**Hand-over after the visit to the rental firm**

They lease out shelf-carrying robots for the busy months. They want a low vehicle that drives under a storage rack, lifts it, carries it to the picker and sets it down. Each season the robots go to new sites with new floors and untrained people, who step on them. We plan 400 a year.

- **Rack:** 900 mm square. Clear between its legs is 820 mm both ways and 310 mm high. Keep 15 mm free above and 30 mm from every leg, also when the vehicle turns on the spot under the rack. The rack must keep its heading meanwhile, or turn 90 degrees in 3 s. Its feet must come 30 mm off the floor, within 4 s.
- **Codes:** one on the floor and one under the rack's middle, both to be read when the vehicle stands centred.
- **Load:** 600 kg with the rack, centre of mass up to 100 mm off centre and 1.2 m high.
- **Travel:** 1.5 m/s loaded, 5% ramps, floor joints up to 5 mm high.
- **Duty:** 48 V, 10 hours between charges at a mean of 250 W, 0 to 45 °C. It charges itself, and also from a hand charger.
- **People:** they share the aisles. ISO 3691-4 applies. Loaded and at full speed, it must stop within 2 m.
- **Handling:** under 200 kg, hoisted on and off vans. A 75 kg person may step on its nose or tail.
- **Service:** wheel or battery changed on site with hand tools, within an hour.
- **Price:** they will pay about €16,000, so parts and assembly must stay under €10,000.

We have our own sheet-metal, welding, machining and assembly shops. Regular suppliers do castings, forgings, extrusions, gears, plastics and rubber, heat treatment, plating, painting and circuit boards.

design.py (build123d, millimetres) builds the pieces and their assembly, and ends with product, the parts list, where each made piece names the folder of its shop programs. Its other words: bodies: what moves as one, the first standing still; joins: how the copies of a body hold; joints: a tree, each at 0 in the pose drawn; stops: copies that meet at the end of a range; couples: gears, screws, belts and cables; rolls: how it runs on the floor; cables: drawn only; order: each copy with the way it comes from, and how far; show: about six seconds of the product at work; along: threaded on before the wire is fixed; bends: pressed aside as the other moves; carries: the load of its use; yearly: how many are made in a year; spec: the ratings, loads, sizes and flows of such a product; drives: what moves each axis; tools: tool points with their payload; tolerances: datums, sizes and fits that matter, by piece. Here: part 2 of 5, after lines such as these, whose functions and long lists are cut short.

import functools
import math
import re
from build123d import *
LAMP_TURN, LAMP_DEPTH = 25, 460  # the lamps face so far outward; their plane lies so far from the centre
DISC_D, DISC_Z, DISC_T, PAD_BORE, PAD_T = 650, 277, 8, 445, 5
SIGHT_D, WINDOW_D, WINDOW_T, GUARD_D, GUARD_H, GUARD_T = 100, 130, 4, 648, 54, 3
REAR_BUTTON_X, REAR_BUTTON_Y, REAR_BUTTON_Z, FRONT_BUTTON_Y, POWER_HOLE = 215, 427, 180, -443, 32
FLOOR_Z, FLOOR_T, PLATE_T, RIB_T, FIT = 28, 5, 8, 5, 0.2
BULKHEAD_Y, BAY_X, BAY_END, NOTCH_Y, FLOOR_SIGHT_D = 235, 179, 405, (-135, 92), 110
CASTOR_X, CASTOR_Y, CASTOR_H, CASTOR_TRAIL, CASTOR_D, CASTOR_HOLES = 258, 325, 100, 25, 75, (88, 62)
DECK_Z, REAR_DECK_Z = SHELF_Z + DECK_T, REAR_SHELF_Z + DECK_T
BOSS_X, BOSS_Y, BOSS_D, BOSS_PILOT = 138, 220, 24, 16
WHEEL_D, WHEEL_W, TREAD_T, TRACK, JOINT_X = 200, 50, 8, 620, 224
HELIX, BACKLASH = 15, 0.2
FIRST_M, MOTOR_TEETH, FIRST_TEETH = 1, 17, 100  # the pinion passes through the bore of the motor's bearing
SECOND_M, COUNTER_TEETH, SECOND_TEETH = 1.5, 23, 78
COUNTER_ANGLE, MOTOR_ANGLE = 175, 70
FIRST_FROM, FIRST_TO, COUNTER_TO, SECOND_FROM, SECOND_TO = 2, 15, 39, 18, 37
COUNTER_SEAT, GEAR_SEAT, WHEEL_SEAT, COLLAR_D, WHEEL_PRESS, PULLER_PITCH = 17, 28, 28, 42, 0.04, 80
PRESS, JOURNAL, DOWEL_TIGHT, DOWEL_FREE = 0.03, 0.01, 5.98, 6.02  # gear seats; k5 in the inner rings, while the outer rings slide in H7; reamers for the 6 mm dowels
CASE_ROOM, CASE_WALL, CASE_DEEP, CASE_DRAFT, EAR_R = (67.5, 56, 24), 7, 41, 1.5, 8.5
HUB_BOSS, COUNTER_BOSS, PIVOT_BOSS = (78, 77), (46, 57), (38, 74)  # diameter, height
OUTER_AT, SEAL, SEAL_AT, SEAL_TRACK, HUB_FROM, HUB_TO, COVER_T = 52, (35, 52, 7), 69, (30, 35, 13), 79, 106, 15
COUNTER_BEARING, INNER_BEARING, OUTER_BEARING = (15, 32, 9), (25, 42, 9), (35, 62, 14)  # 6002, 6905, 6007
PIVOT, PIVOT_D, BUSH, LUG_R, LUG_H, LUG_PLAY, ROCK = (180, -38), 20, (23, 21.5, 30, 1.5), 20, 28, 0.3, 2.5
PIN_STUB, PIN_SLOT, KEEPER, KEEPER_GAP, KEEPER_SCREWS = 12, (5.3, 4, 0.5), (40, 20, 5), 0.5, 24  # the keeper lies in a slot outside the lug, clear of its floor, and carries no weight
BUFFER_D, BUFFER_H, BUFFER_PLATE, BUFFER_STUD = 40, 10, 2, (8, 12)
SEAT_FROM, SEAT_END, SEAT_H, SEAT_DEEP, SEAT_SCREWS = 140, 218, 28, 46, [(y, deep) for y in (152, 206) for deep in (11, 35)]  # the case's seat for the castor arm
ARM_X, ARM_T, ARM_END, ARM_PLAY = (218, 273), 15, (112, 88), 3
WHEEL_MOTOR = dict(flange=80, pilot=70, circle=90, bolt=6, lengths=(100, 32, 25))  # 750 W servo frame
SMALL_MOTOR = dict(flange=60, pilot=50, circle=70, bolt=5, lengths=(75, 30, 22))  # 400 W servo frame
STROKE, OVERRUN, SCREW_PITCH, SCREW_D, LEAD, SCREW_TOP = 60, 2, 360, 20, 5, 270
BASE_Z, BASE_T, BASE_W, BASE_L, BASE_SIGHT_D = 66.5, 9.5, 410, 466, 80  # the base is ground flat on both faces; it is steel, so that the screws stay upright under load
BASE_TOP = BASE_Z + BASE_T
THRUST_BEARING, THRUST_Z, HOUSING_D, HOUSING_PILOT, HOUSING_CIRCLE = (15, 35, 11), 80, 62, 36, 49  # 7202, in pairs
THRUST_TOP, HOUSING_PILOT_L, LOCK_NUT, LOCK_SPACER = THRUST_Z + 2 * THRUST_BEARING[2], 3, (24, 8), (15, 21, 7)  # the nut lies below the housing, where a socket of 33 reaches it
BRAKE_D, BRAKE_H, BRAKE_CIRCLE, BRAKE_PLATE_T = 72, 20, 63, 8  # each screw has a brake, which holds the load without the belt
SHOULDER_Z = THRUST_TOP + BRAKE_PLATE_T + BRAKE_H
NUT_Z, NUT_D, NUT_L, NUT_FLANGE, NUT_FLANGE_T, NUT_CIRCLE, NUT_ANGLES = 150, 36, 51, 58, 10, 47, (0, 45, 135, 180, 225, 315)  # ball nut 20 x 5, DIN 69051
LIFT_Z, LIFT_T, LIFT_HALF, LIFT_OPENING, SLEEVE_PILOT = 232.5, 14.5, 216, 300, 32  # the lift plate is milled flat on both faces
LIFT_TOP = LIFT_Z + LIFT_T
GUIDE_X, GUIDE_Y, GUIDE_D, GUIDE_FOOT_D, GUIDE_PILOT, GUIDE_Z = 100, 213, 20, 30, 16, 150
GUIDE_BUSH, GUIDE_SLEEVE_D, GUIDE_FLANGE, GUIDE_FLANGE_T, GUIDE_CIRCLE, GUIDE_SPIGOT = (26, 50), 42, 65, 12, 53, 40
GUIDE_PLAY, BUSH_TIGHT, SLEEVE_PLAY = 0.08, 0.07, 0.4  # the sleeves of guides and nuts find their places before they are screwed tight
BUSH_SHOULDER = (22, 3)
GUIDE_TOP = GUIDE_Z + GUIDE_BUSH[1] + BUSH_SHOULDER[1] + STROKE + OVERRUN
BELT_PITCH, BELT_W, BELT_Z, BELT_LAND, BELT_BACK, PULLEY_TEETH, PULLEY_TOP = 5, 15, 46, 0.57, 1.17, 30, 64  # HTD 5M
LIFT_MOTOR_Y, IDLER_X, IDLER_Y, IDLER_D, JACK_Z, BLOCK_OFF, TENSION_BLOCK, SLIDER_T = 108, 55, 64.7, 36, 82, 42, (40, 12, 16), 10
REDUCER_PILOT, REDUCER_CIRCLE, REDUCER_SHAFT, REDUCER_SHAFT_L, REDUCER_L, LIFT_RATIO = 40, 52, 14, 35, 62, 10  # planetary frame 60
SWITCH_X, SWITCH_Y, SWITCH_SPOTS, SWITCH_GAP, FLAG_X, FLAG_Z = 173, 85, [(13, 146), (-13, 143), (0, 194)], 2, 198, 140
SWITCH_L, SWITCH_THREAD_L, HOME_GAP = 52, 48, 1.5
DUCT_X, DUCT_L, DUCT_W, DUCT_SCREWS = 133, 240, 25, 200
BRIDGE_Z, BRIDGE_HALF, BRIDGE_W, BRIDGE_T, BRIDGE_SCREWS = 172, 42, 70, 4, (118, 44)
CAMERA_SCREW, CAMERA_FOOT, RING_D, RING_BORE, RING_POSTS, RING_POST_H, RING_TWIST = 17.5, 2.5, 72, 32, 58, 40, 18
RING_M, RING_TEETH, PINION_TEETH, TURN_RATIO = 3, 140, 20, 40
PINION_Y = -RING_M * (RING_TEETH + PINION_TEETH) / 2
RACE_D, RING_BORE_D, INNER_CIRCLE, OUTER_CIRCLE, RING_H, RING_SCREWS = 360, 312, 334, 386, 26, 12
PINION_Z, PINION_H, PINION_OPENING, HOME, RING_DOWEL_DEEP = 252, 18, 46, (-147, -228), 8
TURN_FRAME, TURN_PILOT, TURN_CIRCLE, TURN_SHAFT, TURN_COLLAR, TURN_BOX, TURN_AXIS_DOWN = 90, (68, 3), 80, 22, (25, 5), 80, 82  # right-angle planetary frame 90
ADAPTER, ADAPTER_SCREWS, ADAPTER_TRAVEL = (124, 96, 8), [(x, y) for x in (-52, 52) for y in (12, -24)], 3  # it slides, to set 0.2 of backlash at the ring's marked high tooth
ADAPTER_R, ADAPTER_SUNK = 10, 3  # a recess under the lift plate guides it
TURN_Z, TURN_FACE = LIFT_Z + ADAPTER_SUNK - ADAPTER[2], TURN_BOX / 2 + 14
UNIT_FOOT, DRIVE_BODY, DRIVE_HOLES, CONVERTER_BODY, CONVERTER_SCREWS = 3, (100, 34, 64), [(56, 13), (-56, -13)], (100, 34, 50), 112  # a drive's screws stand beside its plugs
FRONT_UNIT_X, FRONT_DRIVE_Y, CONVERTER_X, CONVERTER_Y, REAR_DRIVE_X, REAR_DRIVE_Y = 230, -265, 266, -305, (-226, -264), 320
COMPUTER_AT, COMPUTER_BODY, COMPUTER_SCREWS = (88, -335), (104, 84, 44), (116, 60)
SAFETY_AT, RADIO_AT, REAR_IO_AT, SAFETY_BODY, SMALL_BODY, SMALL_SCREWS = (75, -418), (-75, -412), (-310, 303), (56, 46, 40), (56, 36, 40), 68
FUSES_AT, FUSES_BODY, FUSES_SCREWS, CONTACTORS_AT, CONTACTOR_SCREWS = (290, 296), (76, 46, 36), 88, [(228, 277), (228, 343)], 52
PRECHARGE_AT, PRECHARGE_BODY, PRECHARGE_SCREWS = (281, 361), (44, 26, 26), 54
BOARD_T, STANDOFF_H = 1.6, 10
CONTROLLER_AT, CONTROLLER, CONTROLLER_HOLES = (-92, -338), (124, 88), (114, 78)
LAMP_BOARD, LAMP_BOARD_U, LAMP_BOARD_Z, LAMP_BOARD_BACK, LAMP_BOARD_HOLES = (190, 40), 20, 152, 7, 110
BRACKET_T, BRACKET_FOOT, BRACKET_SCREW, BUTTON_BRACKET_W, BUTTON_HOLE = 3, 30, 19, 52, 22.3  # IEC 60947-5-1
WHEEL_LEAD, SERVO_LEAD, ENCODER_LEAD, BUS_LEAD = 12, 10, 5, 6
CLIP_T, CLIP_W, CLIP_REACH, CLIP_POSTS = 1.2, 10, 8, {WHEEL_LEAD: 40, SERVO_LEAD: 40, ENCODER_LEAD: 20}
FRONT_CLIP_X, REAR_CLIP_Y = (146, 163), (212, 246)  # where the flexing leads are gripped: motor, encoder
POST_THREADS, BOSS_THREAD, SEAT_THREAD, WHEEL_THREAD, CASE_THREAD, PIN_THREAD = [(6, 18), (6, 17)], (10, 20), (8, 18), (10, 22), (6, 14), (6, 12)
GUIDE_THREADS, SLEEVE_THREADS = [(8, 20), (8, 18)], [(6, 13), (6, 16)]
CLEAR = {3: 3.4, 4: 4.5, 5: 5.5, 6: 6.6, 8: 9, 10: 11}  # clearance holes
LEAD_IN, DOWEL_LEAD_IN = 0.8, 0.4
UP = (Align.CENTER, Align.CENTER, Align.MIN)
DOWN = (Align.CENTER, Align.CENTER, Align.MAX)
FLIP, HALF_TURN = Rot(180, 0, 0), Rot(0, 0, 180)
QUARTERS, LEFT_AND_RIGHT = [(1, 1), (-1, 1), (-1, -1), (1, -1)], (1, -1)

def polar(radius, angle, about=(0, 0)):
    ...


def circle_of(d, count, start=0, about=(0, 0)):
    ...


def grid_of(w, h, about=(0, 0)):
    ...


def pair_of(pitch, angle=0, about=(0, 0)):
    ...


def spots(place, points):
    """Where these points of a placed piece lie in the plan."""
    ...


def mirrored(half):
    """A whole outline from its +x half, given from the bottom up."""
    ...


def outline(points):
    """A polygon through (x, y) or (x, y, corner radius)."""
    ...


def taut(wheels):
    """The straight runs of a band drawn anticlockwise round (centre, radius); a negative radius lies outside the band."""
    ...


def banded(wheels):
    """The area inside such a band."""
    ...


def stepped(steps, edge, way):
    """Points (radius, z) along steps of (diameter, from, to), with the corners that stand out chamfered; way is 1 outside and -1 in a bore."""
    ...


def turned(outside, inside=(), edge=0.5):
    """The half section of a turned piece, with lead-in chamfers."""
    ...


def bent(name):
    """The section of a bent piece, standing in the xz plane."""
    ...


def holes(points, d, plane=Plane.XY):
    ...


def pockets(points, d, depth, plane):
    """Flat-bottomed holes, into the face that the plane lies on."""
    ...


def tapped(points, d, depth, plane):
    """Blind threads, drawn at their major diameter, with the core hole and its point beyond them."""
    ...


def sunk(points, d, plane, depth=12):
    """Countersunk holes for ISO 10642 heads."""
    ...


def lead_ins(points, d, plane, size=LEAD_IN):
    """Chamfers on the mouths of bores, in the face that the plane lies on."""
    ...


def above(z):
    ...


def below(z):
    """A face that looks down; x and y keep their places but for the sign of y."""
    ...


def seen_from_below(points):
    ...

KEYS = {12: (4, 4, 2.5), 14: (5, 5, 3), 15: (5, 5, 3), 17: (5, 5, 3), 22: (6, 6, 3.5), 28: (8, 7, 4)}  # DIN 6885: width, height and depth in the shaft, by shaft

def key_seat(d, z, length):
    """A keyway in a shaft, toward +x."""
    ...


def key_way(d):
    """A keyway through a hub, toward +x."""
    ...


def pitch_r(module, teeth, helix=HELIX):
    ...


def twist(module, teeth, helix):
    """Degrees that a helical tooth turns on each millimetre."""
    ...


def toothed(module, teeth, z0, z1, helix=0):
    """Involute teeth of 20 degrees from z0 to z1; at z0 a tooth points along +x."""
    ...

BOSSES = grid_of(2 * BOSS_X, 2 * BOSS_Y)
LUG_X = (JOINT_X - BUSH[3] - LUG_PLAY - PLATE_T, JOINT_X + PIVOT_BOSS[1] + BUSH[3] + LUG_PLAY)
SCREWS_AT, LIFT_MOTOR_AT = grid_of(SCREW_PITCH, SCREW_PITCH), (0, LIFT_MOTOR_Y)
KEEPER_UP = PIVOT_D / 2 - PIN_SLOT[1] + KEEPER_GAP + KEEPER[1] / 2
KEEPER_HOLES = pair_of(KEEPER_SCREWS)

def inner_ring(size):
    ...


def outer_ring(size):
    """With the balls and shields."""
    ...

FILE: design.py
def ball_row(size, play):
    """The room that the balls run in, by which one ring holds the other."""
    with BuildPart() as part:
        with Locations((0, 0, size[2] / 2)):
            Torus((size[0] + size[1]) / 4, 0.14 * (size[1] - size[0]) + play)
    return part.part


def make_wheel_inner_ring():
    with BuildPart() as part:
        add(inner_ring(OUTER_BEARING))
        add(ball_row(OUTER_BEARING, 0.05), mode=Mode.SUBTRACT)
    return part.part


def make_wheel_outer_ring():
    with BuildPart() as part:
        add(outer_ring(OUTER_BEARING))
        add(ball_row(OUTER_BEARING, 0))
    return part.part


@functools.cache
def key(d, length):
    """DIN 6885 A, in the shaft's keyway toward +x."""
    width, high, depth = KEYS[d]
    with BuildPart() as part:
        with BuildSketch(Plane((d / 2 - depth, 0, 0), (0, 0, 1), (1, 0, 0))):
            SlotOverall(length, width)
        extrude(amount=high)
    return part.part


def make_dowel():
    with BuildPart() as part:
        revolve(turned([(6, 0, 20)], edge=0.6), Axis.Z)
    return part.part


STANDOFFS = {3: (5.5, 6, 7), 4: (7, 6, 8), 8: (13, 14, 16)}  # across flats, length of the stud, depth of the thread


@functools.cache
def standoff(high, d=3):
    flats, stud, deep = STANDOFFS[d]
    with BuildPart() as part:
        with BuildSketch():
            RegularPolygon(flats / 2, 6, major_radius=False)
        extrude(amount=high)
        Cylinder(d / 2, stud, align=DOWN)
        pockets([(0, 0)], d, deep, above(high))
    return part.part


def cable_clip(d):
    """A nylon P-clip, drawn closed; its screw stands on the origin, and the lead runs along x."""
    lead = (CLIP_REACH + d / 2, CLIP_T + d / 2)
    with BuildPart() as part:
        with BuildSketch(Plane.YZ):
            add(outline([(-5, 0), (lead[0], 0), (lead[0], 2 * CLIP_T), (-5, 2 * CLIP_T)]))
            with Locations(lead):
                Circle(d / 2 + CLIP_T)
                Circle(d / 2, mode=Mode.SUBTRACT)
        extrude(amount=CLIP_W / 2, both=True)
        holes([(0, 0)], 4.4)
    return part.part


# ---------------------------------------------------------------- Servo motors: bought, each as stator, rotor, brake and encoder

def motor_section(motor, corner):
    with BuildSketch() as sketch:
        Rectangle(motor["flange"], motor["flange"])
        Circle(corner, mode=Mode.INTERSECT)
    return sketch.sketch


def motor_bolts(motor, about=(0, 0)):
    return circle_of(motor["circle"], 4, 45, about)


def motor_body(motor):
    """The housing's section, fluted where the flange screws are reached."""
    with BuildSketch() as sketch:
        add(motor_section(motor, motor["circle"] / 2 + 2))
        with Locations(*motor_bolts(motor)):
            Circle(motor["bolt"] + 1.5, mode=Mode.SUBTRACT)
    return sketch.sketch


def stator(motor):
    long, bore = motor["lengths"][0], 0.55 * motor["flange"]
    with BuildPart() as part:
        extrude(motor_section(motor, motor["circle"] / 2 + 7), -8)
        extrude(motor_body(motor), -long)
        Cylinder(motor["pilot"] / 2 - 0.01, 3, align=UP)
        holes(motor_bolts(motor), CLEAR[motor["bolt"]])
        holes([(0, 0)], motor["flange"] / 4 + 0.1)
        pockets([(0, 0)], bore + 1, long - 28, above(-16))
    return part.part


def rotor_steps(motor):
    long, shaft = motor["lengths"][0], motor["flange"] / 4
    return [(10, 6 - sum(motor["lengths"]), -long), (shaft, -long, 12.2 - long), (0.55 * motor["flange"], 12.2 - long, -16.2)]


def plug_spot(motor, k):
    """Where the power plug (0), on the brake's housing, and the encoder plug (1) sit along the motor."""
    return -sum(motor["lengths"][:k + 1]) - motor["lengths"][k + 1] / 2


def motor_stage(motor, k, plug):
    """The brake (0) or the encoder (1) behind the stator, with its plug toward -x; an angled plug's lead leaves toward the flange."""
    start, across = -sum(motor["lengths"][:k + 1]), motor["flange"] / 2
    with BuildPart() as part:
        extrude(Pos(0, 0, start) * motor_body(motor), -motor["lengths"][k + 1])
        pockets([(0, 0)], 10.2, motor["lengths"][k + 1] - 4 * k, above(start))
        with Locations((-across, (2 * k - 1) * plug, plug_spot(motor, k))):
            if plug:
                Box(14, 14, 20, align=(Align.MAX, Align.CENTER, Align.CENTER))
            else:
                Cylinder(9 - 2 * k, 16, rotation=(0, -90, 0), align=UP)
    return part.part


def make_small_rotor():
    with BuildPart() as part:
        revolve(turned(rotor_steps(SMALL_MOTOR) + [(SMALL_MOTOR["flange"] / 4, -16.2, 0), (14, 0, 25)]), Axis.Z)
    return part.part


# ---------------------------------------------------------------- Drive module

COUNTER = polar(pitch_r(SECOND_M, COUNTER_TEETH + SECOND_TEETH), COUNTER_ANGLE)
MOTOR = polar(pitch_r(FIRST_M, MOTOR_TEETH + FIRST_TEETH), MOTOR_ANGLE, COUNTER)
EAR_OUT = CASE_WALL + 0.5
CASE_SCREWS = [polar(CASE_ROOM[0] + EAR_OUT, a) for a in (-118, -40, 32, 76)] + [polar(CASE_ROOM[1] + EAR_OUT, a, COUNTER) for a in (150, 245)]
CASE_DOWELS = [polar(CASE_ROOM[0] + EAR_OUT, 15), polar(CASE_ROOM[1] + EAR_OUT, 178, COUNTER)]
WHEEL_FROM = TRACK / 2 - WHEEL_W / 2 - JOINT_X


def meshed(turn, line, teeth, mate_teeth):
    """The turn of a gear that meshes with one turned by turn, lying in the direction line from it."""
    return line + 180 - (0.5 - (line - turn) * teeth / 360) % 1 * 360 / mate_teeth


COUNTER_TURNS = [meshed(0, 90 + s * (COUNTER_ANGLE - 90), SECOND_TEETH, COUNTER_TEETH) - twist(SECOND_M, COUNTER_TEETH, HELIX) * (SECOND_FROM - FIRST_TO) for s in LEFT_AND_RIGHT]
MOTOR_TURNS = [meshed(turn, 90 + s * (MOTOR_ANGLE - 90), FIRST_TEETH, MOTOR_TEETH) - twist(FIRST_M, MOTOR_TEETH, -HELIX) * (FIRST_FROM - 1) for turn, s in zip(COUNTER_TURNS, LEFT_AND_RIGHT)]


def case_section(grow):
    return banded([((0, 0), CASE_ROOM[0] + grow), (MOTOR, CASE_ROOM[2] + grow), (COUNTER, CASE_ROOM[1] + grow)])


FLARE = math.tan(math.radians(CASE_DRAFT))


def case_room(below_joint=0):
    """The cored room for the gears."""
    with BuildPart() as part:
        extrude(Pos(0, 0, -below_joint) * case_section(below_joint * FLARE), CASE_DEEP + below_joint, taper=CASE_DRAFT)
        fillet(part.faces().sort_by(Axis.Z)[-1].edges(), 3)
        with Locations((0, 0, CASE_DEEP)):
            Cone(24, 21, 26, align=UP)
    return part.part


@functools.cache
def case_block(stock=0):
    """The outer shape of the gear case, which is also the bogie's front half; stock lies on the joint face and on the bosses."""
    foot, more = Pos(0, 0, -stock), stock * FLARE
    with BuildPart() as part:
        extrude(foot * case_section(CASE_WALL + more), CASE_DEEP + CASE_WALL + stock, taper=CASE_DRAFT)
        fillet(part.faces().sort_by(Axis.Z)[-1].edges(), 6)
        extrude(foot * banded([((0, 0), 50 + more), (PIVOT, PIVOT_BOSS[0] / 2 - 3 + more)]), 24 + stock, taper=CASE_DRAFT)
        extrude(foot * outline([(50, -SEAT_H - more), (SEAT_END + more, -SEAT_H - more, 6), (SEAT_END + more, 3 + more, 3), (50, 3 + more)]), SEAT_DEEP + stock, taper=CASE_DRAFT)
        for spots, d, high in [([(0, 0)], HUB_BOSS[0], HUB_BOSS[1] + stock), ([COUNTER], *COUNTER_BOSS), ([PIVOT], PIVOT_BOSS[0], PIVOT_BOSS[1] + stock), (CASE_SCREWS + CASE_DOWELS, 2 * EAR_R, 24)]:
            with Locations(foot), Locations(*spots):
                Cone(d / 2 + more, d / 2 - high * FLARE, high + stock, align=UP)
        roof = part.faces().filter_by(Plane.XY).sort_by(SortBy.AREA)[-2]
        fillet([edge for wire in roof.inner_wires() for edge in wire.edges()], 3)
    return part.part


def seat_cut():
    """What is milled off to make the castor arm's seat, level with the axle."""
    return outline([(SEAT_FROM - 8.5, 0, 8.5), (SEAT_END + 10, 0), (SEAT_END + 10, 17), (SEAT_FROM - 8.5, 17)])


OUTER_TO, COUNTER_END = OUTER_AT + OUTER_BEARING[2], CASE_DEEP + COUNTER_BEARING[2]
CASE_BORES = [((0, 0), OUTER_BEARING[1] + 3, OUTER_AT - 1), ((0, 0), OUTER_BEARING[1], OUTER_TO), ((0, 0), SEAL[1] - 6, HUB_BOSS[1]),
              (COUNTER, COUNTER_BEARING[1] + 4, CASE_DEEP + 1), (COUNTER, COUNTER_BEARING[1], COUNTER_END + 1), (COUNTER, COUNTER_BEARING[1] - 6, COUNTER_END + 2), (PIVOT, BUSH[0], PIVOT_BOSS[1])]  # spot, diameter, depth
CASE_MOUTHS = [((0, 0), OUTER_BEARING[1], OUTER_AT - 1), (COUNTER, COUNTER_BEARING[1], CASE_DEEP + 1), (PIVOT, BUSH[0], 0)]  # the lead-ins that face the joint
COVER_BORES = [(spot, d, size[2] + deep) for spot, size in (((0, 0), INNER_BEARING), (COUNTER, COUNTER_BEARING)) for d, deep in ((size[1], 0.3), (size[1] - 6, 1.3))]
COUNTER_AT, DOWEL_DEEP, PILOT_DEEP, PINION_HOLE, CASE_HEAD = CASE_DEEP + 1, 12, 3.5, 30, (11, 6.5)


@functools.cache
def make_gear_case():
    with BuildPart() as part:
        add(case_block())
        add(case_room(), mode=Mode.SUBTRACT)
        for spot, d, deep in CASE_BORES:
            pockets(seen_from_below([spot]), d, deep, below(0))
        for spot, d, deep in CASE_MOUTHS:
            lead_ins(seen_from_below([spot]), d, below(deep))
        pockets([(0, 0)], SEAL[1], HUB_BOSS[1] - SEAL_AT, above(HUB_BOSS[1]))  # the seal goes in from outside, to DIN 3760
        lead_ins([(0, 0)], SEAL[1], above(HUB_BOSS[1]))
        lead_ins([PIVOT], BUSH[0], above(PIVOT_BOSS[1]))
        tapped(seen_from_below(CASE_SCREWS), *CASE_THREAD, below(0))
        pockets(seen_from_below(CASE_DOWELS), DOWEL_TIGHT, DOWEL_DEEP, below(0))
        lead_ins(seen_from_below(CASE_DOWELS), DOWEL_TIGHT, below(0), DOWEL_LEAD_IN)
        extrude(seat_cut(), SEAT_DEEP + 1, dir=(0, 0, 1), mode=Mode.SUBTRACT)
        tapped(seen_from_below(SEAT_SCREWS), *SEAT_THREAD, Plane((0, 0, 0), (1, 0, 0), (0, 1, 0)))
    return part.part


def make_right_gear_case():
    with BuildPart() as part:
        add(mirror(make_gear_case(), Plane.YZ, mode=Mode.PRIVATE))
    return part.part


ARM_SCREWS = [(JOINT_X + deep, y) for y, deep in SEAT_SCREWS]


def make_castor_arm():
    """The bogie's rear half."""
    (near, far), neck = ARM_X, BULKHEAD_Y + 20
    (x1, y1), _, (x0, y0), _ = grid_of(*ARM_END, (CASTOR_X, CASTOR_Y))
    with BuildPart() as part:
        extrude(outline([(near, SEAT_FROM + 1, 5), (far, SEAT_FROM + 1, 5), (far, neck, 15), (x1, y0, 10), (x1, y1, 8), (x0, y1, 8), (x0, y0, 10), (near, neck, 15)]), ARM_T)
        holes(ARM_SCREWS, CLEAR[8])
        holes(grid_of(*CASTOR_HOLES, (CASTOR_X, CASTOR_Y)), 8)
        holes([(CASTOR_X, CASTOR_Y)], BUFFER_STUD[0])
    return part.part


def make_buffer_stud():
    with BuildPart() as part:
        revolve(turned([(BUFFER_STUD[0], -BUFFER_STUD[1], 0), (BUFFER_D, 0, BUFFER_PLATE)], edge=0.3), Axis.Z)
    return part.part


def make_buffer_rubber():
    with BuildPart() as part:
        revolve(Plane.XZ * outline([(0, BUFFER_PLATE), (BUFFER_D / 2, BUFFER_PLATE), (BUFFER_D / 2, BUFFER_H, 2), (0, BUFFER_H)]), Axis.Z)
    return part.part


def gear_cover_outline():
    with BuildSketch() as sketch:
        add(case_section(CASE_WALL))
        with Locations(*CASE_SCREWS, *CASE_DOWELS):
            Circle(EAR_R)
        with Locations(MOTOR):
            RectangleRounded(WHEEL_MOTOR["flange"] + 4, WHEEL_MOTOR["flange"] + 4, 8)
    return sketch.sketch


def dowel_slot(spot, other):
    """The second dowel only clocks a piece, so its hole is a slot toward the first."""
    with BuildSketch() as sketch:
        with Locations(spot):
            SlotCenterToCenter(2, DOWEL_FREE, rotation=math.degrees(math.atan2(other[1] - spot[1], other[0] - spot[0])))
    return sketch.sketch


@functools.cache
def make_gear_cover():
    with BuildPart() as part:
        extrude(gear_cover_outline(), COVER_T, dir=(0, 0, 1))
        for spot, d, deep in COVER_BORES:
            pockets([spot], d, deep, above(COVER_T))
        for spot, d, _ in COVER_BORES[::2]:
            lead_ins([spot], d, above(COVER_T))
        pockets(seen_from_below([MOTOR]), WHEEL_MOTOR["pilot"], PILOT_DEEP, below(0))
        lead_ins(seen_from_below([MOTOR]), WHEEL_MOTOR["pilot"], below(0))
        holes([MOTOR], PINION_HOLE)
        holes(motor_bolts(WHEEL_MOTOR, MOTOR), 6)
        holes(CASE_DOWELS[:1], DOWEL_FREE)
        lead_ins(CASE_DOWELS[:1], DOWEL_FREE, above(COVER_T), DOWEL_LEAD_IN)
        extrude(dowel_slot(*CASE_DOWELS[::-1]), COVER_T, mode=Mode.SUBTRACT)
        holes(CASE_SCREWS, CLEAR[6])
        pockets(seen_from_below(CASE_SCREWS), *CASE_HEAD, below(0))
    return part.part


def make_right_gear_cover():
    with BuildPart() as part:
        add(mirror(make_gear_cover(), Plane.YZ, mode=Mode.PRIVATE))
    return part.part


def tip_d(module, teeth, helix=HELIX):
    return 2 * (pitch_r(module, teeth, helix) + module)


COUNTERSHAFT = [(COUNTER_BEARING[0] + JOURNAL, -COUNTER_BEARING[2], 0), (COUNTER_SEAT + PRESS, 0, FIRST_TO), (tip_d(SECOND_M, COUNTER_TEETH), FIRST_TO, COUNTER_TO),
                (COUNTER_SEAT + 2, COUNTER_TO, COUNTER_AT), (COUNTER_BEARING[0] + JOURNAL, COUNTER_AT, COUNTER_END + 1)]
WHEEL_SHAFT = [(INNER_BEARING[0] + JOURNAL, -INNER_BEARING[2], 0), (GEAR_SEAT - 0.5, 0, SECOND_FROM - 3), (GEAR_SEAT + PRESS, SECOND_FROM - 3, SECOND_TO), (COLLAR_D, SECOND_TO, OUTER_AT),
               (OUTER_BEARING[0] + JOURNAL, OUTER_AT, OUTER_TO - 0.5), (SEAL_TRACK[0] + JOURNAL, OUTER_TO - 0.5, HUB_FROM - 0.5), (WHEEL_SEAT + WHEEL_PRESS, HUB_FROM - 0.5, HUB_TO - 1)]
FIRST_KEY, SECOND_KEY, WHEEL_KEY = (COUNTER_SEAT, 8, 12), (GEAR_SEAT, 26, 20), (WHEEL_SEAT, 92, 20)  # shaft, middle, length


def countershaft_section():
    """Without the teeth."""
    return turned(COUNTERSHAFT[:2] + [(COUNTERSHAFT[3][0] + 1, FIRST_TO, COUNTER_TO)] + COUNTERSHAFT[3:])


def make_countershaft():
    with BuildPart() as part:
        revolve(countershaft_section(), Axis.Z)
        add(toothed(SECOND_M, COUNTER_TEETH, FIRST_TO, COUNTER_TO, HELIX))
        key_seat(*FIRST_KEY)
    return part.part


def hub_r(bore):
    return bore / 2 + 8


def gear(module, teeth, wide, helix, bore, hub=0):
    with BuildPart() as part:
        add(toothed(module, teeth, 0, wide, helix))
        if hub:
            Cylinder(hub_r(bore), hub, align=DOWN)
        revolve(Plane.XZ * outline([(0, -hub), *stepped([(bore, -hub, wide)], 0.8, -1), (0, wide)]), Axis.Z, mode=Mode.SUBTRACT)
        key_way(bore)
    return part.part


FIRST_GEAR = (FIRST_M, FIRST_TEETH, FIRST_TO - FIRST_FROM, HELIX, COUNTER_SEAT)
SECOND_GEAR = (SECOND_M, SECOND_TEETH, SECOND_TO - SECOND_FROM, -HELIX, GEAR_SEAT)


def make_first_gear():
    return gear(*FIRST_GEAR)


def make_second_gear():
    return gear(*SECOND_GEAR)


def make_wheel_shaft():
    with BuildPart() as part:
        revolve(turned(WHEEL_SHAFT), Axis.Z)
        key_seat(*SECOND_KEY)
        key_seat(*WHEEL_KEY)
        tapped([(0, 0)], *WHEEL_THREAD, above(HUB_TO - 1))
    return part.part


def make_wheel_rotor():
    """The wheel motor's rotor, with the first pinion cut on its shaft."""
    with BuildPart() as part:
        revolve(turned(rotor_steps(WHEEL_MOTOR) + [(WHEEL_MOTOR["flange"] / 4, -16.2, COVER_T + 1)]), Axis.Z)
        add(toothed(FIRST_M, MOTOR_TEETH, COVER_T + 1, COVER_T + FIRST_TO + 1, -HELIX))
    return part.part


RIM_R, RIM_T, HUB_R, WEB = WHEEL_D / 2 - TREAD_T, 6, 27, (32, 40)


def hub_section(stock=0):
    """Half the wheel's iron centre, from its inner face; stock lies on the faces that are turned."""
    near, far, flare = HUB_FROM - WHEEL_FROM - stock, HUB_TO - WHEEL_FROM + stock, 0.05
    cast = [(HUB_R - flare * (far - WEB[1]), far), (HUB_R, WEB[1], 3), (RIM_R - RIM_T, WEB[1], 4), (RIM_R - RIM_T + flare * (WHEEL_W + stock - WEB[1]), WHEEL_W + stock),
            *([(RIM_R + stock, WHEEL_W + stock), (RIM_R + stock + 0.8, WEB[0]), (RIM_R + stock, -stock)] if stock else [(RIM_R, WHEEL_W), (RIM_R, 0)]),
            (RIM_R - RIM_T + flare * (WEB[0] + stock), -stock), (RIM_R - RIM_T, WEB[0], 4), (HUB_R, WEB[0], 3), (HUB_R - flare * (WEB[0] - near), near)]
    return Plane.XZ * outline(cast + ([(0, near), (0, far)] if stock else stepped([(WHEEL_SEAT, near, far)], 0.8, -1)))


def make_wheel_hub():
    with BuildPart() as part:
        revolve(hub_section(), Axis.Z)
        key_way(WHEEL_SEAT)
        holes(pair_of(PULLER_PITCH, 90), 8)  # threads for a puller
    return part.part


def make_tread():
    with BuildPart() as part:
        crown = WHEEL_D / 2
        revolve(Plane.XZ * outline([(RIM_R, 0), (crown - 0.5, 0, 3), (crown, WHEEL_W / 2), (crown - 0.5, WHEEL_W, 3), (RIM_R, WHEEL_W)]), Axis.Z)
    return part.part


def end_washer(d, high, screw):
    with BuildPart() as part:
        revolve(turned([(d, 0, high)]), Axis.Z)
        sunk([(0, 0)], screw, above(high))
    return part.part


WHEEL_WASHER, POST_CAP, PINION_WASHER = (42, 7, 10), (32, 6, 8), (34, 5, 8)  # diameter, thickness, screw


def make_seal():
    with BuildPart() as part:
        bore, d, wide = SEAL[0], SEAL[1] + 0.2, SEAL[2]  # the rubber rim is oversize, to DIN 3760
        revolve(Plane.XZ * outline([(d / 2, 0.5), (d / 2, wide), (bore / 2 + 0.6, wide), (bore / 2, 2), (bore / 2 + 0.6, 0.8), (bore / 2 + 2.5, 0.8), (bore / 2 + 2.5, wide - 2), (d / 2 - 2, wide - 2), (d / 2 - 2, 0), (d / 2 - 0.5, 0)]), Axis.Z)
    return part.part


def make_seal_track():
    """A hardened, plunge-ground ring; the seal's lip goes on over the long taper at its outer end."""
    bore, d, wide = SEAL_TRACK
    with BuildPart() as part:
        revolve(Plane.XZ * outline([(bore / 2 + 0.3, 0), (d / 2, 0), (d / 2, wide - 3), (d / 2 - 0.8, wide), (bore / 2, wide), (bore / 2, 0.3)]), Axis.Z)
    return part.part


def make_pivot_bush():
    with BuildPart() as part:
        d, long, flange, thick = BUSH
        revolve(turned([(flange, -thick, 0), (d + 0.05, 0, long - thick)], [(PIVOT_D + 0.03, -thick, long - thick)], 0.3), Axis.Z)
    return part.part


PIN_L, PIN_D = LUG_X[1] + PLATE_T - LUG_X[0], PIVOT_D - 0.02  # over both lugs
PIN_SLOT_AT, KEEPER_AT = PIN_L + KEEPER[2] / 2, Pos(PIVOT[0], PIVOT[1] + KEEPER_UP, LUG_X[1] + PLATE_T - JOINT_X)


def make_pivot_pin():
    """It keeps its full diameter through both lugs; the keeper's slot and a thread for a puller are in the stub outside them."""
    with BuildPart() as part:
        revolve(turned([(PIN_D, 0, PIN_L + PIN_STUB)]), Axis.Z)
        wide, deep, corner = PIN_SLOT
        with BuildSketch(Plane.YZ), Locations((PIVOT_D / 2, PIN_SLOT_AT)):
            RectangleRounded(2 * deep, wide, corner)
        extrude(amount=PIVOT_D, both=True, mode=Mode.SUBTRACT)
        tapped([(0, 0)], *PIN_THREAD, above(PIN_L + PIN_STUB))
    return part.part


def make_pin_keeper():
    """It keeps the pin from sliding and from turning."""
    with BuildPart() as part:
        with BuildSketch():
            RectangleRounded(*KEEPER[:2], 3)
        extrude(amount=KEEPER[2])
        holes(KEEPER_HOLES, CLEAR[5])
    return part.part


# ---------------------------------------------------------------- Lift

GUIDES_AT = grid_of(2 * GUIDE_X, 2 * GUIDE_Y)
IDLERS_AT, PINION_AT = [(IDLER_X, IDLER_Y), (-IDLER_X, IDLER_Y)], (0, PINION_Y)
HOUSING_HOLES, SLEEVE_HOLES, REDUCER_HOLES = circle_of(HOUSING_CIRCLE, 4, 45), circle_of(NUT_CIRCLE, 4, 45), circle_of(REDUCER_CIRCLE, 4, 45)
NUT_HOLES, GUIDE_HOLES = [polar(NUT_CIRCLE / 2, a) for a in NUT_ANGLES], circle_of(GUIDE_CIRCLE, 3)
GUIDE_TURNS = [math.degrees(math.atan2(y, x)) for x, y in GUIDES_AT]
BLOCK_AT, BLOCK_SCREWS = (IDLER_X, IDLER_Y + BLOCK_OFF), 24
DUCTS_AT = pair_of(2 * DUCT_X)
BRACKET_HOLES = pair_of(24, 90, (-BRACKET_SCREW + 2, 0))
SWITCH_BRACKET_AT, FLAG_AT = Pos(SWITCH_X, SWITCH_Y, BASE_TOP), Pos(FLAG_X + BRACKET_T, SWITCH_Y, LIFT_Z) * FLIP
DOWEL_ANGLE = 15
LIFT_DOWELS = pair_of(INNER_CIRCLE, DOWEL_ANGLE)
PULLEY_R = BELT_PITCH * PULLEY_TEETH / 2 / math.pi
BASE_SEATS, PLATE_SEATS = [(SCREWS_AT, HOUSING_PILOT), ([LIFT_MOTOR_AT], REDUCER_PILOT), (GUIDES_AT, GUIDE_PILOT)], [(SCREWS_AT, SLEEVE_PILOT), (GUIDES_AT, GUIDE_SPIGOT)]
BRAKE_HOLES, ADAPTER_SLOTS = circle_of(BRAKE_CIRCLE, 4), [(x, PINION_Y + y) for x, y in ADAPTER_SCREWS]

def make_lift_base():
    lobe, waist = SCREW_PITCH / 2 + HOUSING_D / 2, BASE_W / 2
    quarter = [(waist, 150), (lobe, 160, 10), (lobe, lobe - 8, 20), (BOSS_X + 20, BASE_L / 2, 20)]
    with BuildPart() as part:
        extrude(outline(mirrored([(p[0], -p[1], *p[2:]) for p in reversed(quarter)] + quarter)), BASE_T)
        with BuildSketch():
            Circle(BASE_SIGHT_D / 2)
            with Locations(IDLERS_AT[0]):
                SlotCenterToCenter(16, CLEAR[8], rotation=90)
            with Locations((0, -135)):
                RectangleRounded(170, 110, 20)
        extrude(amount=BASE_T, mode=Mode.SUBTRACT)
        for points, d in BASE_SEATS:
            holes(points, d)
            lead_ins(points, d, above(BASE_T))
        holes(BOSSES, CLEAR[10])
        holes(IDLERS_AT[1:], CLEAR[8])
        holes(circle_of(REDUCER_CIRCLE, 4, 45, LIFT_MOTOR_AT), CLEAR[5])
        holes([p for at in SCREWS_AT for p in spots(Pos(*at), HOUSING_HOLES)] + pair_of(BLOCK_SCREWS, 0, BLOCK_AT), 6)
        holes(grid_of(*BRIDGE_SCREWS) + spots(SWITCH_BRACKET_AT, BRACKET_HOLES) + [p for at in DUCTS_AT for p in pair_of(DUCT_SCREWS, 90, at)], 4)
    return part.part


HOUSING_H = THRUST_TOP - BASE_TOP  # the brake plate holds the outer rings; the lock nut preloads the pair, which stands back to back


def make_bearing_housing():
    with BuildPart() as part:
        seat = THRUST_Z - BASE_TOP
        revolve(turned([(HOUSING_PILOT - 0.04, -HOUSING_PILOT_L, 0), (HOUSING_D, 0, HOUSING_H)], [(THRUST_BEARING[1] - 6, -HOUSING_PILOT_L, seat), (THRUST_BEARING[1], seat, HOUSING_H)]), Axis.Z)
        holes(HOUSING_HOLES, CLEAR[6])
    return part.part


def make_brake_plate():
    """It caps the bearing housing and carries the brake."""
    with BuildPart() as part:
        Cylinder(BRAKE_D / 2, BRAKE_PLATE_T, align=UP)
        Hole(THRUST_BEARING[1] / 2 - 3)
        sunk(HOUSING_HOLES, 6, above(BRAKE_PLATE_T))
        holes(BRAKE_HOLES, 4)
    return part.part


PULLEY_KEY, REDUCER_KEY, BRAKE_KEY, TURN_KEY = (12, PULLEY_TOP - 13, 20), (REDUCER_SHAFT, 23.5, 20), (THRUST_BEARING[0], SHOULDER_Z - 13, 16), (TURN_SHAFT, 23, 28)
SCREW_SPACER = (*LOCK_SPACER[:2], SHOULDER_Z - THRUST_TOP)


def make_screw_brake():
    """Coil, springs and pressure plates; its lead leaves toward -x."""
    with BuildPart() as part:
        revolve(turned([(BRAKE_D, 0, BRAKE_H)], [(28, 0, 3), (54, 3, 7), (28, 7, BRAKE_H)]), Axis.Z)
        holes(BRAKE_HOLES, CLEAR[4])
    return part.part


def make_screw_brake_hub():
    """With its friction disc; it stands on the bearing's inner ring, and the screw's shoulder stands on it."""
    with BuildPart() as part:
        bore, d, long = SCREW_SPACER
        disc = BRAKE_PLATE_T + 3.1
        revolve(turned([(d, 0, BRAKE_PLATE_T), (26, BRAKE_PLATE_T, disc), (52, disc, disc + 3.8), (26, disc + 3.8, long)], [(bore + 0.02, 0, long)], 0.3), Axis.Z)
        key_way(bore)
    return part.part


def make_ball_screw():
    with BuildPart() as part:
        revolve(turned([(12, PULLEY_TOP - 27, PULLEY_TOP), (THRUST_BEARING[0], PULLEY_TOP, SHOULDER_Z), (SCREW_D, SHOULDER_Z, SCREW_TOP)]), Axis.Z)
        key_seat(*PULLEY_KEY)
        key_seat(*BRAKE_KEY)
    return part.part


def make_ball_nut():
    with BuildPart() as part:
        revolve(turned([(NUT_FLANGE, 0, NUT_FLANGE_T), (NUT_D - 0.02, NUT_FLANGE_T, NUT_L)], [(SCREW_D, 0, NUT_L)]), Axis.Z)
        Box(NUT_FLANGE + 2, 44, 2 * NUT_L + 2, mode=Mode.INTERSECT)
        holes(NUT_HOLES, CLEAR[6])
    return part.part


def make_lock_nut():
    with BuildPart() as part:
        d, high = LOCK_NUT
        revolve(turned([(20, 0, 2), (d, 2, high - 1), (LOCK_SPACER[1], high - 1, high)], [(THRUST_BEARING[0], 0, high)]), Axis.Z)
        with PolarLocations(d / 2, 4):
            Box(3.6, 4, 20, mode=Mode.SUBTRACT)
    return part.part


SLEEVE_H = LIFT_Z - NUT_Z - NUT_FLANGE_T


def make_nut_sleeve():
    with BuildPart() as part:
        room = NUT_L - NUT_FLANGE_T + 2
        revolve(turned([(NUT_FLANGE + 2, 0, SLEEVE_H), (SLEEVE_PILOT - SLEEVE_PLAY, SLEEVE_H, SLEEVE_H + 5)], [(NUT_D, 0, room), (SCREW_D + 4, room, SLEEVE_H + 5)]), Axis.Z)
        tapped(seen_from_below(NUT_HOLES), *SLEEVE_THREADS[0], below(0))
        tapped(SLEEVE_HOLES, *SLEEVE_THREADS[1], above(SLEEVE_H))
    return part.part


GUIDE_POST = [(GUIDE_PILOT - 0.02, 1 - BASE_T, 0), (GUIDE_FOOT_D, 0, GUIDE_Z - OVERRUN - BASE_TOP), (GUIDE_D - GUIDE_PLAY, GUIDE_Z - OVERRUN - BASE_TOP, GUIDE_TOP - BASE_TOP)]


def make_guide_post():
    """Its shoulder is the lower hard stop, and its cap the upper."""
    with BuildPart() as part:
        revolve(turned(GUIDE_POST), Axis.Z)
        tapped([(0, 0)], *GUIDE_THREADS[0], below(1 - BASE_T))
        tapped([(0, 0)], *GUIDE_THREADS[1], above(GUIDE_TOP - BASE_TOP))
    return part.part


def make_guide_sleeve():
    with BuildPart() as part:
        high, (bore, thick) = LIFT_Z - GUIDE_Z, BUSH_SHOULDER
        inside = [(GUIDE_BUSH[0] - BUSH_TIGHT, 0, GUIDE_BUSH[1]), (bore, GUIDE_BUSH[1], GUIDE_BUSH[1] + thick), (POST_CAP[0] + 2, GUIDE_BUSH[1] + thick, high + 5)]
        revolve(turned([(GUIDE_SLEEVE_D, 0, high - GUIDE_FLANGE_T), (GUIDE_FLANGE, high - GUIDE_FLANGE_T, high), (GUIDE_SPIGOT - SLEEVE_PLAY, high, high + 5)], inside), Axis.Z)
        holes(GUIDE_HOLES, 6)
    return part.part


def adapter_recess():
    """It runs out at the lift plate's front edge."""
    with BuildSketch() as sketch:
        with Locations((0, PINION_Y - ADAPTER_R)):
            RectangleRounded(ADAPTER[0] + 4 * FIT, ADAPTER[1] + ADAPTER_TRAVEL + 2 * ADAPTER_R, ADAPTER_R)
    return sketch.sketch


def make_lift_plate():
    with BuildPart() as part:
        extrude(outline(mirrored([(64, PINION_Y - 42, 20), (132, -256, 30), (LIFT_HALF, -LIFT_HALF, 40), (LIFT_HALF - 22, -110, 60), (LIFT_HALF - 22, 110, 60), (LIFT_HALF, LIFT_HALF, 40), (132, 256, 30), (70, 256, 30), (40, 205, 30)])), LIFT_T)
        holes([(0, 0)], LIFT_OPENING)
        extrude(adapter_recess(), ADAPTER_SUNK, mode=Mode.SUBTRACT)
        for points, d in PLATE_SEATS:
            holes(points, d)
            lead_ins(seen_from_below(points), d, below(0))
        holes([PINION_AT], PINION_OPENING)
        with BuildSketch():
            with Locations(*ADAPTER_SLOTS):
                SlotCenterToCenter(ADAPTER_TRAVEL, CLEAR[8], rotation=90)
        extrude(amount=LIFT_T, mode=Mode.SUBTRACT)
        holes([p for at in SCREWS_AT for p in spots(Pos(*at), SLEEVE_HOLES)] + [p for at, turn in zip(GUIDES_AT, GUIDE_TURNS) for p in spots(Pos(*at) * Rot(0, 0, turn), GUIDE_HOLES)], CLEAR[6])
        holes(circle_of(INNER_CIRCLE, RING_SCREWS), 8)
        pockets(LIFT_DOWELS, DOWEL_TIGHT, RING_DOWEL_DEEP, above(LIFT_T))
        lead_ins(LIFT_DOWELS, DOWEL_TIGHT, above(LIFT_T), DOWEL_LEAD_IN)
        holes([HOME], 12.5)
        holes(spots(FLAG_AT, BRACKET_HOLES), 4)
    return part.part


@functools.cache
def pulley(bore):
    """HTD 5M with flanges, hub and keyway; the hub's end lies on z = 0, and a groove toward +x."""
    with BuildPart() as part:
        with BuildSketch(above(9.5)):
            Circle(PULLEY_R - BELT_LAND)
            with PolarLocations(PULLEY_R - 1.12, PULLEY_TEETH):
                Circle(1.6, mode=Mode.SUBTRACT)
        extrude(amount=17)
        revolve(turned([(33, 0, 8), (51, 8, 9.5)], edge=0.3), Axis.Z)
        with Locations((0, 0, 26.5)):
            Cylinder(25.5, 1.5, align=UP)
        Hole(bore / 2)
        key_way(bore)
        pockets([(0, 0)], 5, 16.5, Plane((0, 16.5, 4), (1, 0, 0), (0, 1, 0)))
    return part.part


IDLER_R = -(IDLER_D / 2 + BELT_BACK)
BELT_WHEELS = [(SCREWS_AT[0], PULLEY_R), (IDLERS_AT[0], IDLER_R), (LIFT_MOTOR_AT, PULLEY_R), (IDLERS_AT[1], IDLER_R), *[(at, PULLEY_R) for at in SCREWS_AT[1:]]]


def belt_teeth():
    """The middle of each tooth, and the turn of each wheel that brings a groove to them."""
    runs, legs = taut(BELT_WHEELS), []
    for (centre, radius), before, after in zip(BELT_WHEELS, runs[-1:] + runs, runs):
        sweep = (after[2] - before[2]) % 360 - 360 * (radius < 0)
        legs.append((centre, radius, before[2], abs(math.radians(sweep) * radius), after))
    length = sum(arc + math.dist(*run[:2]) for *_, arc, run in legs)
    step, teeth, turns, ahead = length / round(length / BELT_PITCH), [], [], 0.0
    for centre, radius, start, arc, (a, b, out) in legs:
        turns.append(start + math.degrees(ahead / radius))
        while ahead < arc + math.dist(a, b) - 1e-6:
            teeth.append(polar(radius - 1.12, start + math.degrees(ahead / radius), centre) if ahead < arc else polar(ahead - arc, out + 90, polar(-1.12, out, a)))
            ahead += step
        ahead -= arc + math.dist(a, b)
    return teeth, turns


BELT_TEETH, WHEEL_TURNS = belt_teeth()
SCREW_TURNS, LIFT_MOTOR_TURN = [WHEEL_TURNS[0], *WHEEL_TURNS[4:]], WHEEL_TURNS[2]


def make_belt():
    with BuildPart() as part:
        with BuildSketch(mode=Mode.PRIVATE) as room:
            add(banded([(at, r - BELT_LAND) for at, r in BELT_WHEELS]))
            with Locations(*BELT_TEETH):
                Circle(1.4, mode=Mode.SUBTRACT)
        with BuildSketch():
            add(banded([(at, r + BELT_BACK) for at, r in BELT_WHEELS]))
            add(room.sketch, mode=Mode.SUBTRACT)
        extrude(amount=BELT_W / 2, both=True)
    return part.part


def make_idler_stud():
    with BuildPart() as part:
        revolve(turned([(20, BELT_Z - 11, BELT_Z - 9.1), (15, BELT_Z - 9.1, BELT_Z + 9.1), (26, BELT_Z + 9.1, BASE_Z)]), Axis.Z)
        pockets([(0, 0)], 8, 16, above(BASE_Z))
    return part.part


def make_tension_slider():
    with BuildPart() as part:
        with BuildSketch():
            RectangleRounded(28, 32, 3)
        extrude(amount=SLIDER_T)
        Hole(CLEAR[8] / 2)
    return part.part


def make_tension_block():
    with BuildPart() as part:
        Box(*TENSION_BLOCK, align=UP)
        holes(pair_of(BLOCK_SCREWS), CLEAR[6])
        holes([(0, JACK_Z - BASE_TOP)], 6, Plane.XZ)
    return part.part


def reducer_head(part_l):
    """The output end of a planetary reducer of frame 60: pilot, four M5 and the room for its shaft. The shaft points to +z."""
    with BuildPart() as part:
        revolve(turned([(60, -part_l, 0), (REDUCER_PILOT - 0.02, 0, 3)]), Axis.Z)
        pockets(REDUCER_HOLES, 5, 12, above(0))
        pockets([(0, 0)], 17.1, 18, above(3))
        pockets([(0, 0)], 40.2, 12, above(-15))
    return part.part


CLAMP_D, CLAMP_SCREW = 38, Pos(-5, 12, 8.5) * Rot(0, -90, 0)


def motor_seat():
    """A reducer's input flange, for the small motor; the motor lies toward -z."""
    with BuildPart() as part:
        extrude(motor_section(SMALL_MOTOR, SMALL_MOTOR["circle"] / 2 + 7), 14)
        pockets([(0, 0)], SMALL_MOTOR["pilot"], 3.5, below(0))
        pockets([(0, 0)], CLAMP_D + 2, 13.5, below(0))
        pockets([(0, 0)], 8, 32, Plane(CLAMP_SCREW * Pos(0, 0, 32)))  # the key reaches the clamp screw through here
        pockets(motor_bolts(SMALL_MOTOR), 5, 13, below(0))
    return part.part


def make_lift_reducer():
    with BuildPart() as part:
        add(reducer_head(REDUCER_L - 14))
        with Locations((0, 0, -REDUCER_L)):
            add(motor_seat())
        pockets([(0, 0)], 24.2, REDUCER_L - 27, below(-REDUCER_L))
    return part.part


def make_lift_output():
    """A reducer's planet carrier and keyed shaft."""
    with BuildPart() as part:
        revolve(turned([(40, -26.9, -15.1), (17, -15.1, BASE_TOP - PULLEY_TOP), (REDUCER_SHAFT, BASE_TOP - PULLEY_TOP, REDUCER_SHAFT_L)]), Axis.Z)
        key_seat(*REDUCER_KEY)
        pockets([(0, 0)], 5, 14, above(REDUCER_SHAFT_L))
    return part.part


def reducer_input(long):
    """The clamping hub and sun gear, on the motor's shaft."""
    with BuildPart() as part:
        revolve(turned([(CLAMP_D, 4, 13), (24, 13, long)]), Axis.Z)
        pockets([(0, 0)], 14, 21.5, below(4))
        Box(1.5, CLAMP_D, 25.5, align=(Align.CENTER, Align.MIN, Align.MIN), mode=Mode.SUBTRACT)
        pockets([(0, 0)], 7.5, 20, Plane(CLAMP_SCREW * FLIP))
        pockets([(0, 0)], CLEAR[4], 5, Plane(CLAMP_SCREW))
        pockets([(0, 0)], 4, 25, Plane(CLAMP_SCREW))
    return part.part


TURN_INPUT, TURN_HOLES = Pos(0, TURN_FACE, -TURN_AXIS_DOWN) * Rot(90, 0, 0), circle_of(TURN_CIRCLE, 4, 45)
TURN_SHAFT_L, TURN_THREAD = PINION_Z + PINION_H - 1 - TURN_Z, (8, 19)


def make_turn_reducer():
    """Right-angle: the shaft points to +z, and the motor lies toward +y."""
    with BuildPart() as part:
        revolve(turned([(TURN_FRAME, TURN_BOX / 2 - TURN_AXIS_DOWN, 0), (TURN_PILOT[0] - 0.02, 0, TURN_PILOT[1])]), Axis.Z)
        with Locations((0, 0, -TURN_AXIS_DOWN)):
            Box(TURN_BOX, TURN_BOX, TURN_BOX)
        with Locations(TURN_INPUT):
            add(motor_seat())
        pockets(TURN_HOLES, 6, 14, above(0))
        pockets([(0, 0)], TURN_COLLAR[0] + 0.1, 18, above(TURN_PILOT[1]))
        pockets([(0, 0)], 60.2, TURN_AXIS_DOWN - 12 - 15, above(-15))
        pockets([(0, 0)], 24.2, TURN_FACE + 21, Plane(TURN_INPUT * FLIP))
    return part.part


def make_turn_output():
    """Crown wheel, planet carrier and keyed shaft."""
    with BuildPart() as part:
        revolve(turned([(60, 12.1 - TURN_AXIS_DOWN, 18 - TURN_AXIS_DOWN), (30, 18 - TURN_AXIS_DOWN, -26.9), (60, -26.9, -15.1), (TURN_COLLAR[0], -15.1, TURN_COLLAR[1]), (TURN_SHAFT, TURN_COLLAR[1], TURN_SHAFT_L)]), Axis.Z)
        key_seat(*TURN_KEY)
        pockets([(0, 0)], *TURN_THREAD, above(TURN_SHAFT_L))
    return part.part


def turn_adapter_outline():
    with BuildSketch() as sketch:
        RectangleRounded(*ADAPTER[:2], ADAPTER_R)
        Circle(PINION_OPENING / 2, mode=Mode.SUBTRACT)
    return sketch.sketch


def make_turn_adapter():
    with BuildPart() as part:
        extrude(turn_adapter_outline(), ADAPTER[2])
        pockets([(0, 0)], TURN_PILOT[0], TURN_PILOT[1] + 0.5, below(0))
        lead_ins([(0, 0)], TURN_PILOT[0], below(0))
        sunk(TURN_HOLES, 6, above(ADAPTER[2]))
        holes(ADAPTER_SCREWS, 8)
    return part.part


def make_switch():
    """Inductive, M12 x 1; it senses toward +z."""
    with BuildPart() as part:
        revolve(turned([(8, -SWITCH_L, -SWITCH_THREAD_L), (12, -SWITCH_THREAD_L, 0)]), Axis.Z)
    return part.part


def make_switch_bracket():
    with BuildPart() as part:
        extrude(bent("switch bracket"), 26, both=True)
        holes(BRACKET_HOLES, CLEAR[4])
        holes([(y, z - BASE_TOP) for y, z in SWITCH_SPOTS], 12.5, Plane.YZ)
    return part.part


def make_switch_flag():
    with BuildPart() as part:
        extrude(bent("flag"), 22, both=True)
        holes(BRACKET_HOLES, CLEAR[4])
    return part.part


def make_duct():
    with BuildPart() as part:
        Box(DUCT_W, DUCT_L, DUCT_W, align=UP)
        with Locations((0, 0, 2)):
            Box(DUCT_W - 3, DUCT_L, DUCT_W - 3.5, align=UP, mode=Mode.SUBTRACT)
            Box(DUCT_W - 9, DUCT_L, DUCT_W, align=UP, mode=Mode.SUBTRACT)
        with Locations((0, 0, 8)), GridLocations(1, 20, 1, 11):
            Box(DUCT_W, 8, DUCT_W, align=UP, mode=Mode.SUBTRACT)
        holes(pair_of(DUCT_SCREWS, 90), CLEAR[4])
    return part.part


CAMERA_HOLES = pair_of(2 * math.sqrt(2) * CAMERA_SCREW, 45)
UP_CAMERA, DOWN_CAMERA = Pos(0, 0, BRIDGE_Z), Pos(0, 0, BRIDGE_Z - BRIDGE_T) * Rot(0, 180, 0)
RING_PLACES = [UP_CAMERA * Rot(0, 0, -RING_TWIST / 2), DOWN_CAMERA * Rot(0, 0, -RING_TWIST / 2)]
BRIDGE_THREADS = spots(UP_CAMERA, CAMERA_HOLES) + spots(DOWN_CAMERA, CAMERA_HOLES) + [p for place in RING_PLACES for p in spots(place, pair_of(RING_POSTS))]
RING_PLUG = (0, -RING_D / 2 + 8)


def make_camera_bridge():
    with BuildPart() as part:
        extrude(bent("bridge"), BRIDGE_W / 2, both=True)
        holes(grid_of(*BRIDGE_SCREWS), CLEAR[4])
        holes(BRIDGE_THREADS, 3)
    return part.part


def make_camera():
    with BuildPart() as part:
        with BuildSketch():
            RectangleRounded(43, 43, 4)
        extrude(amount=CAMERA_FOOT)
        Box(28, 28, 30, align=UP)
        revolve(turned([(24, 30, 38), (28, 38, 54)]), Axis.Z)
        pockets([(0, 0)], 22, 2, above(54))
        with Locations((0, -14, 16)):
            Box(14, 8, 10, align=(Align.CENTER, Align.MAX, Align.CENTER))
        holes(CAMERA_HOLES, CLEAR[3])
    return part.part


def make_ring_light():
    with BuildPart() as part:
        Cylinder(RING_D / 2, BOARD_T, align=UP)
        Hole(RING_BORE / 2)
        holes(pair_of(RING_POSTS), 3.2)
    return part.part


# ---------------------------------------------------------------- Turntable

RING_Z = DISC_Z - RING_H
PINION = (RING_M, PINION_TEETH, PINION_H, 0, TURN_SHAFT, PINION_Z - TURN_Z - TURN_COLLAR[1])


def make_inner_race():
    with BuildPart() as part:
        revolve(Plane.XZ * outline([(RING_BORE_D / 2, 0), (RACE_D / 2 - 0.1, 0), (RACE_D / 2 - 0.1, 11), (RACE_D / 2 + 3.9, 15), (RACE_D / 2 - 0.1, 19), (RACE_D / 2 - 0.1, RING_H), (RING_BORE_D / 2, RING_H)]), Axis.Z)
        holes(circle_of(INNER_CIRCLE, RING_SCREWS), CLEAR[8])
        pockets(circle_of(INNER_CIRCLE, RING_SCREWS), 14, 8.5, above(RING_H))
        holes(LIFT_DOWELS[:1], DOWEL_FREE)
        extrude(dowel_slot(*LIFT_DOWELS[::-1]), RING_H, mode=Mode.SUBTRACT)
    return part.part


def make_ring_gear():
    with BuildPart() as part:
        add(toothed(RING_M, RING_TEETH, 0, RING_H))
        groove = LIFT_TOP + 15 - RING_Z
        revolve(Plane.XZ * outline([(0, 0), (RACE_D / 2, 0), (RACE_D / 2, groove - 4), (RACE_D / 2 + 4, groove), (RACE_D / 2, groove + 4), (RACE_D / 2, RING_H), (0, RING_H)]), Axis.Z, mode=Mode.SUBTRACT)
        pockets(circle_of(OUTER_CIRCLE, RING_SCREWS), 8, 18, above(RING_H))
    return part.part


def make_pinion():
    return gear(*PINION)


def make_disc():
    with BuildPart() as part:
        Cylinder(DISC_D / 2, DISC_T, align=UP)
        Hole(SIGHT_D / 2)
        sunk(circle_of(OUTER_CIRCLE, RING_SCREWS), 8, above(DISC_T))
        holes([HOME], 30)  # the home switch finds this hole, under the pad
    return part.part


def make_disc_guard():
    """Rolled strip that shuts the gap when the disc is raised."""
    with BuildPart() as part:
        Cylinder(GUARD_D / 2, GUARD_H, align=UP)
        Hole(GUARD_D / 2 - GUARD_T)
    return part.part


def make_pad():
    with BuildPart() as part:
        Cylinder(DISC_D / 2, PAD_T, align=UP)
        Hole(PAD_BORE / 2)
    return part.part


def make_camera_window():
    with BuildPart() as part:
        Cylinder(WINDOW_D / 2, WINDOW_T, align=UP)
    return part.part


# ---------------------------------------------------------------- Electrics

def lamp_bracket_place(side):
    out = LAMP_DEPTH - LAMP_BOARD_BACK - STANDOFF_H
    return Rot(0, 0, side * LAMP_TURN - 90) * Pos(out, side * LAMP_BOARD_U, DECK_Z)


LAMP_FOOT_HOLES = pair_of(80, 90, (-BRACKET_SCREW + 2, 0))
FRONT_BUTTON = Pos(0, FRONT_BUTTON_Y, DECK_Z) * Rot(0, 0, -90)
REAR_STOP, POWER_BUTTON = [Pos(s * REAR_BUTTON_X, REAR_BUTTON_Y, REAR_DECK_Z) * Rot(0, 0, 90) for s in (1, -1)]
FRONT_DRIVES = [Pos(FRONT_UNIT_X, FRONT_DRIVE_Y, DECK_Z) * HALF_TURN, Pos(-FRONT_UNIT_X, FRONT_DRIVE_Y, DECK_Z)]  # left wheel, turntable
REAR_DRIVES = [Pos(x, REAR_DRIVE_Y, REAR_DECK_Z) * Rot(0, 0, -90) for x in REAR_DRIVE_X]  # lift, right wheel
CONVERTERS = [Pos(-CONVERTER_X, CONVERTER_Y, DECK_Z), Pos(CONVERTER_X, CONVERTER_Y, DECK_Z) * HALF_TURN]  # 24 V, 12 V
COMPUTER, SAFETY, RADIO, BOARD_PLACE = [Pos(*at, DECK_Z) for at in (COMPUTER_AT, SAFETY_AT, RADIO_AT, CONTROLLER_AT)]
FUSES, REAR_IO, *CONTACTORS = [Pos(*at, REAR_DECK_Z) * Rot(0, 0, 90) for at in (FUSES_AT, REAR_IO_AT, *CONTACTORS_AT)]
PRECHARGE = Pos(*PRECHARGE_AT, REAR_DECK_Z)
FRONT_SCREWS = [*[(p, DRIVE_HOLES) for p in FRONT_DRIVES], *[(p, pair_of(CONVERTER_SCREWS)) for p in CONVERTERS], (COMPUTER, grid_of(*COMPUTER_SCREWS)), (SAFETY, pair_of(SMALL_SCREWS)), (RADIO, pair_of(SMALL_SCREWS)),
                (FRONT_BUTTON, BRACKET_HOLES), (lamp_bracket_place(1), LAMP_FOOT_HOLES), (lamp_bracket_place(-1), LAMP_FOOT_HOLES)]
POWER_SCREWS = [(REAR_STOP, BRACKET_HOLES), (FUSES, pair_of(FUSES_SCREWS)), *[(p, pair_of(CONTACTOR_SCREWS)) for p in CONTACTORS], (PRECHARGE, pair_of(PRECHARGE_SCREWS))]
DRIVE_SCREWS = [(POWER_BUTTON, BRACKET_HOLES), *[(p, DRIVE_HOLES) for p in REAR_DRIVES], (REAR_IO, pair_of(SMALL_SCREWS))]
DECK_FROM = BULKHEAD_Y + 8
DECK_EDGE = [(333, DECK_FROM, 5), (333, 305, 40), (316, 374, 30)]


def clip_places(k, leads):
    """The feet of the motor (0) or encoder (1) clips of left wheel, right wheel and turntable, for leads of these diameters."""
    under_leads = [Pos(FRONT_CLIP_X[k], FRONT_DRIVE_Y, DECK_Z), Pos(REAR_DRIVE_X[1], REAR_CLIP_Y[k], REAR_DECK_Z) * Rot(0, 0, 90), Pos(-FRONT_CLIP_X[k], FRONT_DRIVE_Y, DECK_Z)]
    return [place * Pos(0, -CLIP_REACH - d / 2) for place, d in zip(under_leads, leads)]


MOTOR_CLIPS, ENCODER_CLIPS = clip_places(0, (WHEEL_LEAD, WHEEL_LEAD, SERVO_LEAD)), clip_places(1, [ENCODER_LEAD] * 3)
